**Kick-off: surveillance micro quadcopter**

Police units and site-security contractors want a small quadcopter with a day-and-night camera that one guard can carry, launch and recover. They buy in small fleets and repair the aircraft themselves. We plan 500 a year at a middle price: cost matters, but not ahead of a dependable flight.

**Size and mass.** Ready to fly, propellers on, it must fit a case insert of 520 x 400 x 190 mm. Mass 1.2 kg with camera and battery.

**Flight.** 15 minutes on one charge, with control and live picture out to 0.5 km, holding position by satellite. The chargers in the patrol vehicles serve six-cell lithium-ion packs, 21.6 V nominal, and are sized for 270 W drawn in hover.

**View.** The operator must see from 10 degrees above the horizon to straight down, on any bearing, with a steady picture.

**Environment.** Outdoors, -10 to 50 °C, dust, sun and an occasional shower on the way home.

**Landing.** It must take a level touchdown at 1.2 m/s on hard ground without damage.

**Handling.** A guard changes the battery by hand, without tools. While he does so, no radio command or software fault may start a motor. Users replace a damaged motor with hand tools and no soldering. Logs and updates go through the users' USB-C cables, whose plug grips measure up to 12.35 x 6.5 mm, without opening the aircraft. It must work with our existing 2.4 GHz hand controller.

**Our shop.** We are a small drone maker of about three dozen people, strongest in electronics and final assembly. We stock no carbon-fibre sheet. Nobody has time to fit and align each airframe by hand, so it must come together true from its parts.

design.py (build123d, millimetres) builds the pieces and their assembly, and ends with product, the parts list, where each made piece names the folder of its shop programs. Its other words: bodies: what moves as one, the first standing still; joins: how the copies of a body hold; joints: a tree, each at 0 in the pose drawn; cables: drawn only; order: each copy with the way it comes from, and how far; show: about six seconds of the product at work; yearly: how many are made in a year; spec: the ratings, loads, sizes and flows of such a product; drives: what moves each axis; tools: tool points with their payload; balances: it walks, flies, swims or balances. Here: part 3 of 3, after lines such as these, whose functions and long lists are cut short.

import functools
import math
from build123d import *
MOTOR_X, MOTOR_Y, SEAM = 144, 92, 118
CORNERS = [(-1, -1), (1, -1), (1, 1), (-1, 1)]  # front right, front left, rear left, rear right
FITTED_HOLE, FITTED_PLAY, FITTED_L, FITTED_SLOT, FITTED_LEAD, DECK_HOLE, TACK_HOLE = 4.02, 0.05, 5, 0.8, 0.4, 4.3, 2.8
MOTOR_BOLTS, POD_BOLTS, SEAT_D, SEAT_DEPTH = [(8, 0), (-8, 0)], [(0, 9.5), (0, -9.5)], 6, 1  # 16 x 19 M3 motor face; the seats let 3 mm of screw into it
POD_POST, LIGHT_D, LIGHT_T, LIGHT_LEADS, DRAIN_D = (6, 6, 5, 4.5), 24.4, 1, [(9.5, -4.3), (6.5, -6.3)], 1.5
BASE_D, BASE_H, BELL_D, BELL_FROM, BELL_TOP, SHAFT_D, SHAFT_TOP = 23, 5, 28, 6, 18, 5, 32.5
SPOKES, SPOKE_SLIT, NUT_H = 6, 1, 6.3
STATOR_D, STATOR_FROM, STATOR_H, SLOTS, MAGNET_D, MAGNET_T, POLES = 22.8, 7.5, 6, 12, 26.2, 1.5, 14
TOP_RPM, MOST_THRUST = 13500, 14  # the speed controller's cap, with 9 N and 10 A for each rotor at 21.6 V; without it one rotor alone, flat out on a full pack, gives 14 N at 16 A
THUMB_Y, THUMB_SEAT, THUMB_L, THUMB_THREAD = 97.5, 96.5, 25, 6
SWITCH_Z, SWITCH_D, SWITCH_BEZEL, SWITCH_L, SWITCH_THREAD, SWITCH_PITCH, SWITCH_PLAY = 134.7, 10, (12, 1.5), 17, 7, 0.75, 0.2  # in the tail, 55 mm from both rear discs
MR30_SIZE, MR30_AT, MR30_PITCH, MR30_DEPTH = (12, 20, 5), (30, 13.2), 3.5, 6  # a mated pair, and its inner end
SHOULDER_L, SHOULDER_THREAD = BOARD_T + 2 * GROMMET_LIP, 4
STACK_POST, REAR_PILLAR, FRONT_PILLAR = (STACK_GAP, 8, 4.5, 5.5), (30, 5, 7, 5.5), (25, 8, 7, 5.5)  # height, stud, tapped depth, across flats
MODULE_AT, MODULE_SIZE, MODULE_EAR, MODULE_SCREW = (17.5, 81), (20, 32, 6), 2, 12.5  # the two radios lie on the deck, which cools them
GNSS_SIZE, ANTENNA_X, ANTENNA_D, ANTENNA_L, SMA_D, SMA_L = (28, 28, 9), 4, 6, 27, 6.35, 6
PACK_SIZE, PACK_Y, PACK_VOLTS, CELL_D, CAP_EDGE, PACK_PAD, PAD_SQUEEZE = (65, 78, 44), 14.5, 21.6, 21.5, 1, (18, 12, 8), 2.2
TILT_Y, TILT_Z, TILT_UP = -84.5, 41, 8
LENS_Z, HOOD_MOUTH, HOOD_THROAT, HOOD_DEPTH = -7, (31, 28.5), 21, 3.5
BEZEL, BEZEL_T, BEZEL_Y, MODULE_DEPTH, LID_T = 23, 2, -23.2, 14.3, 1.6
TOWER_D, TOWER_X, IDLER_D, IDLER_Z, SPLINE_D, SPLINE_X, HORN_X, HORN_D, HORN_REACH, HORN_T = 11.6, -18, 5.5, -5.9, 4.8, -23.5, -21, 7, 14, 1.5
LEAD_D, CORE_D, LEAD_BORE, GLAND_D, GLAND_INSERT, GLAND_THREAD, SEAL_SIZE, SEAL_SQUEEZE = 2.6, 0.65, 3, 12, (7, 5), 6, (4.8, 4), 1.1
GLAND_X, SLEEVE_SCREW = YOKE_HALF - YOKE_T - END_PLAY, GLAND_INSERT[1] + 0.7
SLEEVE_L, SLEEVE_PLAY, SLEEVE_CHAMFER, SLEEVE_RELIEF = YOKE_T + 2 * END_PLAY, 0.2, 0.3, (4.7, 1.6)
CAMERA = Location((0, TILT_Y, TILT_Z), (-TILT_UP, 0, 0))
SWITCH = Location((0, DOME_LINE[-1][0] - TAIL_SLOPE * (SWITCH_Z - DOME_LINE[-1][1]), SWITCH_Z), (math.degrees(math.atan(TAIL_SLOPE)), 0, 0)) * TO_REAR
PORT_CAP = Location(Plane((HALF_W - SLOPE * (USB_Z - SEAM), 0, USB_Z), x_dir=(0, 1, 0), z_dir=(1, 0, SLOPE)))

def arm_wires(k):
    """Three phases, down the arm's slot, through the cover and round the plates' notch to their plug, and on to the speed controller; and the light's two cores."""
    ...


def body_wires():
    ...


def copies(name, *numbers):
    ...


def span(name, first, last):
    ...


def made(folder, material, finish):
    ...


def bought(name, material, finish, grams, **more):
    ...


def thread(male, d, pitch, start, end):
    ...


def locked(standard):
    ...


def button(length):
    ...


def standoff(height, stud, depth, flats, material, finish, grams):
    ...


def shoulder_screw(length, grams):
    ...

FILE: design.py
def sma(male, x, start, end):
    """The 1/4-36 thread of an SMA connector."""
    return [thread(male, SMA_D, 25.4 / 36, (x, 0, start), (x, 0, end))]


def put(names, way_in=None, travel=12):
    names = [names] if isinstance(names, str) else names
    return {"put": names, "from": list(way_in), "travel": travel} if way_in else {"put": names}


ABOVE, BELOW, AHEAD, BEHIND, LEFT, RIGHT = (0, 0, 1), (0, 0, -1), (0, -1, 0), (0, 1, 0), (1, 0, 0), (-1, 0, 0)
CAMERA_AHEAD, CAMERA_BACK, CAMERA_DOWN = (tuple(Vector(v).rotate(Axis.X, -TILT_UP)) for v in (AHEAD, BEHIND, BELOW))
SWITCH_OUT, PORT_OUT = (tuple(Plane(place).z_dir) for place in (SWITCH, PORT_CAP))
ROTOR_NAMES = ["front right", "front left", "rear left", "rear right"]
PROPELLERS = ["Propeller CCW-1", "Propeller CW-1", "Propeller CCW-2", "Propeller CW-2"]
MOTOR = "brushless outrunner motor 2306, 800 KV, 12N14P, 6S, 18 A, 16 x 19 M3 face, M5 shaft, toothed propeller seat"
SERVO = "metal-geared micro servo 23 x 12 x 29, 5 V, 0.2 N m, with potentiometer"
CAMERA_UNIT = "day and night camera module 19 mm, 5 V 0.6 W, with lens"


def motor_parts(k):
    return [f"Motor {part}-{k}" for part in ("base", "stator", "winding", "bell", "magnets", "shaft")] + copies("Motor bearing", 2 * k - 1, 2 * k)


def arm_group(k):
    pair = (2 * k - 1, 2 * k)
    return {"group": f"arm {k}", "steps": [
        put(f"Arm-{k}"), put(motor_parts(k), ABOVE, 20), put(f"Wire grommet-{k}", BELOW), put(copies("Motor screw with thread lock", *pair), BELOW), put(copies("Pod standoff", *pair), BELOW),
        put(f"Light board-{k}", BELOW), put(f"Light lens-{k}", BELOW), put(copies("Pod screw", *pair), BELOW, 15), put(f"Wire cover-{k}", BELOW), put(copies("Cover screw", *pair), BELOW)]}

# Supply rails
#   21.6 V, 42 A at top speed, and 56 A if all four rotors ran flat out on a full pack without their speed limit: the 6S pack, rated 60 A,
#     through the XT60i plug (which isolates everything) to the speed controller, its current sensor and capacitor;
#     nothing in the pack switches off in flight: it has a charge protection board and an 80 A fuse, and its thermistor goes by the plug's third pin to the autopilot,
#     which eases the throttle at 50 A or 3 V a cell, and turns home at 70 C
#   5 V, 3 A: regulator board, from the speed controller's auxiliary pads through a 2 A fuse; feeds the autopilot, control radio, satellite receiver and buzzer,
#     and each light through a resettable fuse of 0.1 A
#   12 V, 1 A: regulator board; feeds the video transmitter and the gimbal's converter
#   5 V, 2 A, for the gimbal alone: regulator board; feeds the camera (0.2 A) and the servo (0.75 A) through resettable fuses, and is watched by the autopilot
#   3.3 V, 0.2 A: on the autopilot, from 5 V or its USB port; feeds its controller, inertial sensor, barometer and log memory
# Drives and sensors
#   each motor: one channel of the speed controller, by three 20 AWG phase wires under its arm and an MR30 plug on the deck; commutation by back EMF, no brake;
#     10 A from the pack at top speed, 13,500 rpm, where the speed controller caps it; without that cap its winding lets one rotor alone draw 16 A at most, and 17 A in the phases give the peak torque
#   tilt servo and camera: three cores each in one jacketed lead, gripped in the hollow pivot and in the belly's floor, to a keyed plug on the regulator board;
# the pulse comes through 1 kilohm from the autopilot, which levels the camera for take-off and landing
#   lights: two cores under each arm to a switched socket on the autopilot
#   stop: the latching safety switch in the tail, by four cores to the autopilot's gate chip, cuts all four motor signals in hardware; so does a broken lead.
#     It stays off while pack and hatch are handled, and the autopilot won't arm if it was on at power-up. The autopilot warns by buzzer, motor tones and lights when it is armed;
#     the motors also stand when the hand controller disarms them
product = {
    "name": "Surveillance quadcopter drone",
    "yearly": 500,
    "pieces": {
        "Canopy": made("canopy", "ASA", "gloss black plastic"),
        "Belly": made("belly", "ASA", "gloss black plastic"),
        "Battery hatch": made("battery_hatch", "ASA", "gloss black plastic"),
        "Skid": made("skid", "PA6-GF30", "gloss black plastic"),
        "Arm": made("arm", "aluminium 7075-T6", "#1c1c1e anodised aluminium"),
        "Wire cover": made("wire_cover", "ASA", "black plastic"),
        "Light lens": made("light_lens", "PC", "clear"),
        "Propeller CCW": made("propeller_ccw", "ABS", "#c8102e plastic"),
        "Propeller CW": made("propeller_cw", "ABS", "#c8102e plastic"),
        "Lower plate": made("lower_plate", "aluminium 5052-H32", "aluminium"),
        "Upper plate": made("upper_plate", "aluminium 5052-H32", "aluminium"),
        "Battery cradle": made("battery_cradle", "aluminium 5052-H32", "aluminium"),
        "Shelf": made("shelf", "ABS", "black plastic"),
        "Tie bar": made("tie_bar", "aluminium 7075-T6", "#1c1c1e anodised aluminium"),
        "Camera hanger": made("camera_hanger", "aluminium 5052-H32", "aluminium"),
        "Battery tray": made("battery_tray", "ASA", "black plastic"),
        "Battery latch": made("battery_latch", "ASA", "black plastic"),
        "End pad": made("end_pad", "foam", "dark grey foam"),
        "Pack pad": made("pack_pad", "foam", "dark grey foam"),
        "Camera case": made("camera_case", "ASA", "black plastic"),
        "Camera lid": made("camera_lid", "ASA", "black plastic"),
        "Yoke": made("yoke", "ASA", "black plastic"),
        "Camera mount": made("camera_mount", "ASA", "black plastic"),
        "Pivot sleeve": made("pivot_sleeve", "stainless steel 303", "stainless steel") | {"threads": [thread(True, GLAND_THREAD, 1, (0, 0, -SLEEVE_SCREW), (0, 0, -SLEEVE_RELIEF[1]))]},
        "Autopilot board": made("autopilot_board", "FR4", "green"),
        "Regulator board": made("regulator_board", "FR4", "green"),
        "Light board": made("light_board", "FR4", "white"),
        "Motor base": bought(MOTOR, "aluminium", "black paint", 4.5, threads=[thread(False, 3, 0.5, (x, y, 0), (x, y, BASE_H)) for x, y in MOTOR_BOLTS + POD_BOLTS]),
        "Motor stator": bought(MOTOR, "steel", "steel", 9),
        "Motor winding": bought(MOTOR, "copper", "copper", 7),
        "Motor bearing": bought(MOTOR, "steel", "steel", 0.5),
        "Motor bell": bought(MOTOR, "aluminium", "black paint", 8.5),
        "Motor magnets": bought(MOTOR, "steel", "nickel", 6),
        "Motor shaft": bought(MOTOR, "steel", "steel", 4, threads=[thread(True, SHAFT_D, 0.8, (0, 0, SHAFT_TOP), (0, 0, BELL_TOP + 5))]),
        "Propeller nut": bought("flanged nylon-insert lock nut M5", "aluminium", "black paint", 0.8, threads=[thread(False, SHAFT_D, 0.8, (0, 0, 0), (0, 0, NUT_H))]),
        "Speed controller": bought("four-channel brushless speed controller (ESC) 6S 45 A, 30.5 mm stack, with current sensor, conformally coated", "FR4", "#202428 plastic", 15),
        "Thermal pad": bought("self-adhesive thermal gap pad 31 x 23 x 2.3, 3 W/mK, insulating", "silicone", "grey rubber", 4),
        "Capacitor": bought("low-ESR electrolytic capacitor 1000 uF 35 V, 10 x 20", "aluminium", "#1d3557 plastic", 2.5),
        "Battery": bought("lithium-ion battery pack 6S1P of tabless 21700 cells, 21.6 V 4.5 Ah (97 Wh), 60 A, 50 milliohm, to 80 C, with charge protection board, fuse, thermistor and pull tab",
                          "steel", "#2456a6 plastic", 440),
        "Battery socket": bought("XT60i panel socket 60 A, with signal pin", "PA6", "yellow plastic", 5),
        "Battery plug": bought("XT60i plug 60 A, with signal pin", "PA6", "yellow plastic", 4),
        "Motor socket": bought("MR30 three-pole socket 30 A, keyed", "PA6", "yellow plastic", 1.2),
        "Motor plug": bought("MR30 three-pole plug 30 A, keyed", "PA6", "yellow plastic", 1.4),
        "Control radio": bought("2.4 GHz control and telemetry radio module 5 V 1 W, shielded, with SMA socket", "FR4", "nickel", 8,
                                threads=sma(True, -ANTENNA_X, MODULE_SIZE[2] + SMA_L, MODULE_SIZE[2])),
        "Video transmitter": bought("5.8 GHz video transmitter 12 V 3 W, with heat sink and SMA socket", "aluminium", "dark grey paint", 11,
                                    threads=sma(True, ANTENNA_X, MODULE_SIZE[2] + SMA_L, MODULE_SIZE[2])),
        "Antenna": bought("stub antenna 2.4 and 5.8 GHz, 27 long, SMA", "TPE", "black plastic", 3.5, threads=sma(False, 0, -5, 0)),
        "Satellite receiver": bought("GNSS receiver with patch antenna and compass, 5 V 0.3 W", "ceramic", "#c9b79c plastic", 16),
        "Servo case": bought(SERVO, "ABS", "black plastic", 11.5),
        "Servo output": bought(SERVO, "brass", "brass", 1.5, threads=[thread(False, 2, 0.4, (SPLINE_X, 0, 0), (SPLINE_X + 6, 0, 0))]),
        "Servo horn": bought("single-arm servo horn, 4.8 mm 20-tooth spline", "PA6", "black plastic", 0.3),
        "Camera module": bought(CAMERA_UNIT, "ABS", "#8a8d96 plastic", 6),
        "Camera lens": bought(CAMERA_UNIT, "glass", "#14161c plastic", 2),
        "Damper grommet": bought("silicone damping grommet, bore 4, for a 5.5 mm hole in 1.6 mm sheet", "silicone", "#3aa6c9 rubber", 0.15),
        "Ball damper": bought("silicone gimbal damping ball 10 x 8, for 5 mm holes, 25 g, 0.6 N/mm", "silicone", "#3aa6c9 rubber", 0.5),
        "Wire grommet": bought("silicone cable grommet, plain sleeve for a 13 x 6.4 slot, 4 long", "silicone", "black rubber", 0.1),
        "Spacer": bought("round spacer M3, 5 x 3", "aluminium", "black paint", 0.1),
        "Stack standoff": standoff(*STACK_POST, "aluminium", "black paint", 0.5), "Pod standoff": standoff(*POD_POST, "steel", "blackened steel", 0.9),
        "Pillar": standoff(*REAR_PILLAR, "aluminium", "black paint", 2.1), "Short pillar": standoff(*FRONT_PILLAR, "aluminium", "black paint", 1.8),
        "Stack screw": shoulder_screw(SHOULDER_L, 1.1), "Arm screw with thread lock": shoulder_screw(FITTED_L, 1.2),
        "Stack washer": {"bought": "ISO7089 M3"}, "Wave washer": {"bought": "DIN137 M3"},
        "Cable clip": bought("self-adhesive cable clip, 8 x 8, for 2 mm", "PA6", "black plastic", 0.1),
        "Strain relief bush": bought("hinged snap-in strain relief bush, for a 2.6 mm cable and an 8 mm hole in 1.6 mm sheet", "PA6", "black plastic", 0.4),
        "Gland seal": bought(f"sealing insert for a miniature cable gland, {SEAL_SIZE[0]} x {LEAD_D} x {SEAL_SIZE[1]}", "rubber EPDM", "black rubber", 0.1),
        "Port cap": bought("tethered silicone cap for a rectangular USB-C panel opening of 13.5 x 7.5, corner radius 1", "silicone", "black rubber", 0.5),
        "Safety switch": bought("latching push-button switch, 10 mm, IP67, two poles, gold contacts, 30 V 0.1 A, with potted lead", "PA6", "red plastic", 2.5,
                                threads=[thread(True, SWITCH_D, SWITCH_PITCH, (0, 0, -SWITCH_THREAD), (0, 0, 0))]),
        "Switch nut": bought("panel nut M10 x 0.75, 12 across flats", "aluminium", "aluminium", 0.3, threads=[thread(False, SWITCH_D, SWITCH_PITCH, (0, 0, 0), (0, 0, -2))]),
        "Thumb screw": bought(f"captive knurled thumb screw M3 x {THUMB_L}, thread {THUMB_THREAD} long", "stainless steel 304", "blackened steel", 3,
                              threads=[thread(True, 3, 0.5, (0, 0, THUMB_THREAD - THUMB_L), (0, 0, -THUMB_L))]),
        "Clinch nut": {"bought": "CLINCH M3"},
        "Insert": {"bought": "INSERT M3x4"}, "Pivot insert": {"bought": "INSERT M6x5"},
        "Cradle screw with thread lock": button(5), "Radio screw": button(5), "Tray screw": button(5),
        "Shelf screw": button(6), "Socket screw": button(6), "Tail screw": button(6), "Mount screw": button(6),
        "Motor screw with thread lock": button(6), "Regulator screw": button(8), "Nose screw": button(8),
        "Pod screw": button(10), "Skid screw": button(12),
        "Yoke screw": locked("ISO10642 M3x8"), "Latch screw": locked("ISO10642 M3x8"), "Cover screw": locked("ISO7045 M2x4"), "Tack screw": locked("ISO7045 M2x4"),
        "Horn screw": locked("ISO7045 M2x8") | {"finish": "stainless steel"},
        "Case screw": {"bought": "TAPPING 2.2x6.5", "finish": "blackened steel"},
    },
    "bodies": {
        "frame": ["Lower plate-1"],
        **{f"{name} rotor": [f"Motor {part}-{k + 1}" for part in ("bell", "magnets", "shaft")] + [PROPELLERS[k], f"Propeller nut-{k + 1}"] for k, name in enumerate(ROTOR_NAMES)},
        "camera": ["Camera case-1", "Camera lid-1", "Servo case-1", "Camera module-1", "Camera lens-1", "End pad-1", *span("Case screw", 1, 5), "Pivot insert-1", "Gland seal-1", "Pivot sleeve-1"],
    },
    "joins": [
        *[[nut, sheet, "press"] for sheet, first, last in (("Lower plate-1", 1, 8), ("Battery cradle-1", 9, 16), ("Upper plate-1", 17, 33), ("Lower plate-1", 34, 35))
          for nut in span("Clinch nut", first, last)],
        # the inserts are knurled and melted in
        *[[insert, host, "press"] for host, first, last in (("Canopy-1", 1, 4), ("Camera mount-1", 5, 8), ("Battery tray-1", 9, 9), ("Battery hatch-1", 10, 10))
          for insert in span("Insert", first, last)], ["Pivot insert-1", "Camera case-1", "press"],
        *[[f"Wire grommet-{k}", f"Arm-{k}", "press"] for k in range(1, 5)],
        ["Battery-1", "Battery latch-1", "snap"], ["Battery hatch-1", "Belly-1", "snap"], ["Strain relief bush-1", "Belly-1", "snap"], ["Port cap-1", "Canopy-1", "snap"],
        # pads and clip are self-adhesive; the receiver and the motors' sockets lie on tape, the capacitor in silicone
        *[[unit, "Upper plate-1", "glue"] for unit in ("Thermal pad-1", "Capacitor-1", *span("Motor socket", 1, 4))],
        ["Pack pad-1", "Battery tray-1", "glue"], ["Satellite receiver-1", "Shelf-1", "glue"], ["Cable clip-1", "Shelf-1", "glue"],
        ["End pad-1", "Camera module-1", "glue"],
        # the plugs are held by their sprung contacts, and pulled by hand
        ["Battery plug-1", "Battery socket-1", "press"], *[[f"Motor plug-{k}", f"Motor socket-{k}", "press"] for k in range(1, 5)],
    ],
    "joints": [
        *[{"name": f"{name} rotor", "type": "hinge", "on": "frame", "moves": f"{name} rotor", "at": [sx * MOTOR_X, sy * MOTOR_Y, SEAM + STATOR_FROM], "axis": [0, 0, sx * sy]} for name, (sx, sy) in zip(ROTOR_NAMES, CORNERS)],
        {"name": "camera tilt", "type": "hinge", "on": "frame", "moves": "camera", "at": [0, TILT_Y, TILT_Z], "axis": [1, 0, 0], "range": [TILT_UP - 10, TILT_UP + 90]},
    ],
    "drives": [
        *[{"joint": f"{name} rotor", "by": [f"Motor stator-{k + 1}", f"Motor bell-{k + 1}"], "rated": 0.09, "peak": 0.2, "speed": TOP_RPM * 6} for k, name in enumerate(ROTOR_NAMES)],
        {"joint": "camera tilt", "by": ["Servo output-1", "Servo case-1"], "rated": 0.07, "peak": 0.2, "speed": 60},
    ],
    "tools": [{"on": "Camera lens-1", "at": [round(v, 1) for v in (CAMERA * Pos(0, BEZEL_Y, LENS_Z)).position], "payload_kg": 0}],  # the camera is the only payload
    "balances": True,
    # signal leads have several cores and end in plugs; each is drawn as one line into its socket
    "cables": [wire for k in range(4) for wire in arm_wires(k)] + body_wires(),
    "order": [
        *[arm_group(k) for k in range(1, 5)],
        {"group": "lower plate", "steps": [
            put("Lower plate-1"), put(span("Clinch nut", 1, 8), BELOW), put(span("Clinch nut", 34, 35), ABOVE), put("Battery latch-1", BELOW), put(span("Latch screw", 1, 2), BELOW)]},
        # the tack screws stay a quarter turn loose until the arms' shoulder screws are home
        {"group": "deck", "steps": [
            put("Upper plate-1"), put(span("Clinch nut", 17, 32), BELOW), put("Clinch nut-33", ABOVE),
            *[step for k in range(1, 5) for step in (put(f"@arm {k}", BELOW, 40), put(f"Tack screw-{k}", ABOVE))]]},
        {"group": "tray", "steps": [put("Battery tray-1"), put("Insert-9", AHEAD), put("Pack pad-1", BEHIND, 95)]},
        {"group": "autopilot", "steps": [put("Autopilot board-1"), put(span("Damper grommet", 1, 4), ABOVE)]},
        {"group": "canopy", "steps": [
            put("Canopy-1"), put(span("Insert", 1, 4), BELOW), put("Port cap-1", PORT_OUT), put("Safety switch-1", SWITCH_OUT, 20), put("Switch nut-1", [-v for v in SWITCH_OUT], 18)]},
        {"group": "hatch", "steps": [put("Battery hatch-1"), put("Insert-10", BELOW)]},
        {"group": "shelf", "steps": [put("Shelf-1"), put("Cable clip-1", BELOW), put("Satellite receiver-1", ABOVE)]},
        {"group": "tilt drive", "steps": [put("Camera lid-1"), put(["Servo case-1", "Servo output-1"], CAMERA_AHEAD, 20), put(span("Case screw", 4, 5), RIGHT, 15)]},
        {"group": "camera", "steps": [
            put("Camera case-1"), put("Pivot insert-1", LEFT), put("Gland seal-1", LEFT), put(["Camera module-1", "Camera lens-1"], CAMERA_BACK, 35), put("End pad-1", CAMERA_BACK, 25),
            put("@tilt drive", CAMERA_BACK, 25), put(span("Case screw", 1, 2), CAMERA_BACK), put("Case screw-3", CAMERA_DOWN), put("Servo horn-1", RIGHT)]},
        # the lead is threaded through seal, yoke and sleeve before its crimped contacts are pushed into their plug
        {"group": "gimbal", "steps": [
            put("Camera mount-1"), put(span("Insert", 5, 6), ABOVE), put(span("Insert", 7, 8), AHEAD, 20), put("Yoke-1", AHEAD, 25), put(span("Yoke screw", 1, 2), AHEAD, 45),
            put("@camera", AHEAD, 35), put("Horn screw-1", RIGHT), put("Pivot sleeve-1", LEFT, 15)]},
        # the bush is closed on the lead and snapped in while the gimbal still lies beside the belly
        {"group": "belly", "steps": [
            put("Belly-1"), put(span("Ball damper", 1, 4), ABOVE, 65), put("Camera hanger-1", ABOVE, 55), put("Strain relief bush-1", BELOW),
            put("@gimbal", BELOW, 25), put(span("Mount screw", 1, 2), ABOVE, 60)]},
        put("Battery cradle-1"), put(span("Clinch nut", 9, 12), BELOW, 5), put(span("Clinch nut", 13, 16), ABOVE, 60), put("@tray", BEHIND, 85), put("Tray screw-1", AHEAD, 20),
        put("@lower plate", ABOVE), put(span("Cradle screw with thread lock", 1, 4), ABOVE),
        put("@deck", ABOVE, 40), put(span("Arm screw with thread lock", 1, 8), ABOVE),
        put(span("Spacer", 1, 8), ABOVE), put("Thermal pad-1", ABOVE), put(["Speed controller-1", *span("Motor socket", 1, 4)], ABOVE), put("Capacitor-1", ABOVE), put(span("Stack standoff", 1, 4), ABOVE),
        *[{"put": [f"Motor plug-{k + 1}"], "path": [[0, sy * (MR30_DEPTH + 0.5), 0], [0, 0, 12]]} for k, (_, sy) in enumerate(CORNERS)],
        put(span("Stack washer", 1, 4), ABOVE), put("@autopilot", ABOVE), put(span("Stack screw", 1, 4), ABOVE, 25),
        put("Regulator board-1", ABOVE), put(span("Regulator screw", 1, 2), ABOVE), put("Battery socket-1", ABOVE, 20), put(span("Socket screw", 1, 2), ABOVE),
        put(["Control radio-1", "Video transmitter-1"], ABOVE), put(span("Radio screw", 1, 4), ABOVE), put(span("Antenna", 1, 2), ABOVE),
        put(span("Pillar", 1, 2) + span("Short pillar", 1, 2), ABOVE), put("@shelf", ABOVE), put(span("Shelf screw", 1, 4), ABOVE),
        put("@belly", BELOW, 70), put(span("Tie bar", 1, 2), BELOW, 35), put(span("Skid", 1, 2), BELOW, 35), put(span("Skid screw", 1, 4), BELOW, 20),
        put("@canopy", ABOVE, 55), put(span("Nose screw", 1, 2), BELOW, 40), put(span("Tail screw", 1, 2), BELOW),
        put("Battery-1", BEHIND, 140), put("Battery plug-1", BELOW, 10), put("@hatch", BEHIND, 60), put("Wave washer-1", BELOW), put("Thumb screw-1", BELOW, 30),
        # each hub is turned until it drops onto the bell's teeth; its nut takes 0.5 N m
        put(PROPELLERS, ABOVE, 20), put(span("Propeller nut", 1, 4), ABOVE),
    ],
    "show": [
        {"move": {f"{name} rotor": 720 * turns for name in ROTOR_NAMES} | {"camera tilt": tilt}, "seconds": 1.5, "steady": True}
        for turns, tilt in ((1, TILT_UP), (3, TILT_UP + 45), (5, TILT_UP + 90), (7, TILT_UP))],
    "spec": {"grams": 1200, "volts": PACK_VOLTS, "watts": 270, "run_hours": 0.25, "use": "outdoor", "celsius": [-10, 50],
             "loads": [{"on": f"Motor base-{k}", "newtons": MOST_THRUST, "way": list(ABOVE)} for k in range(1, 5)]},
}
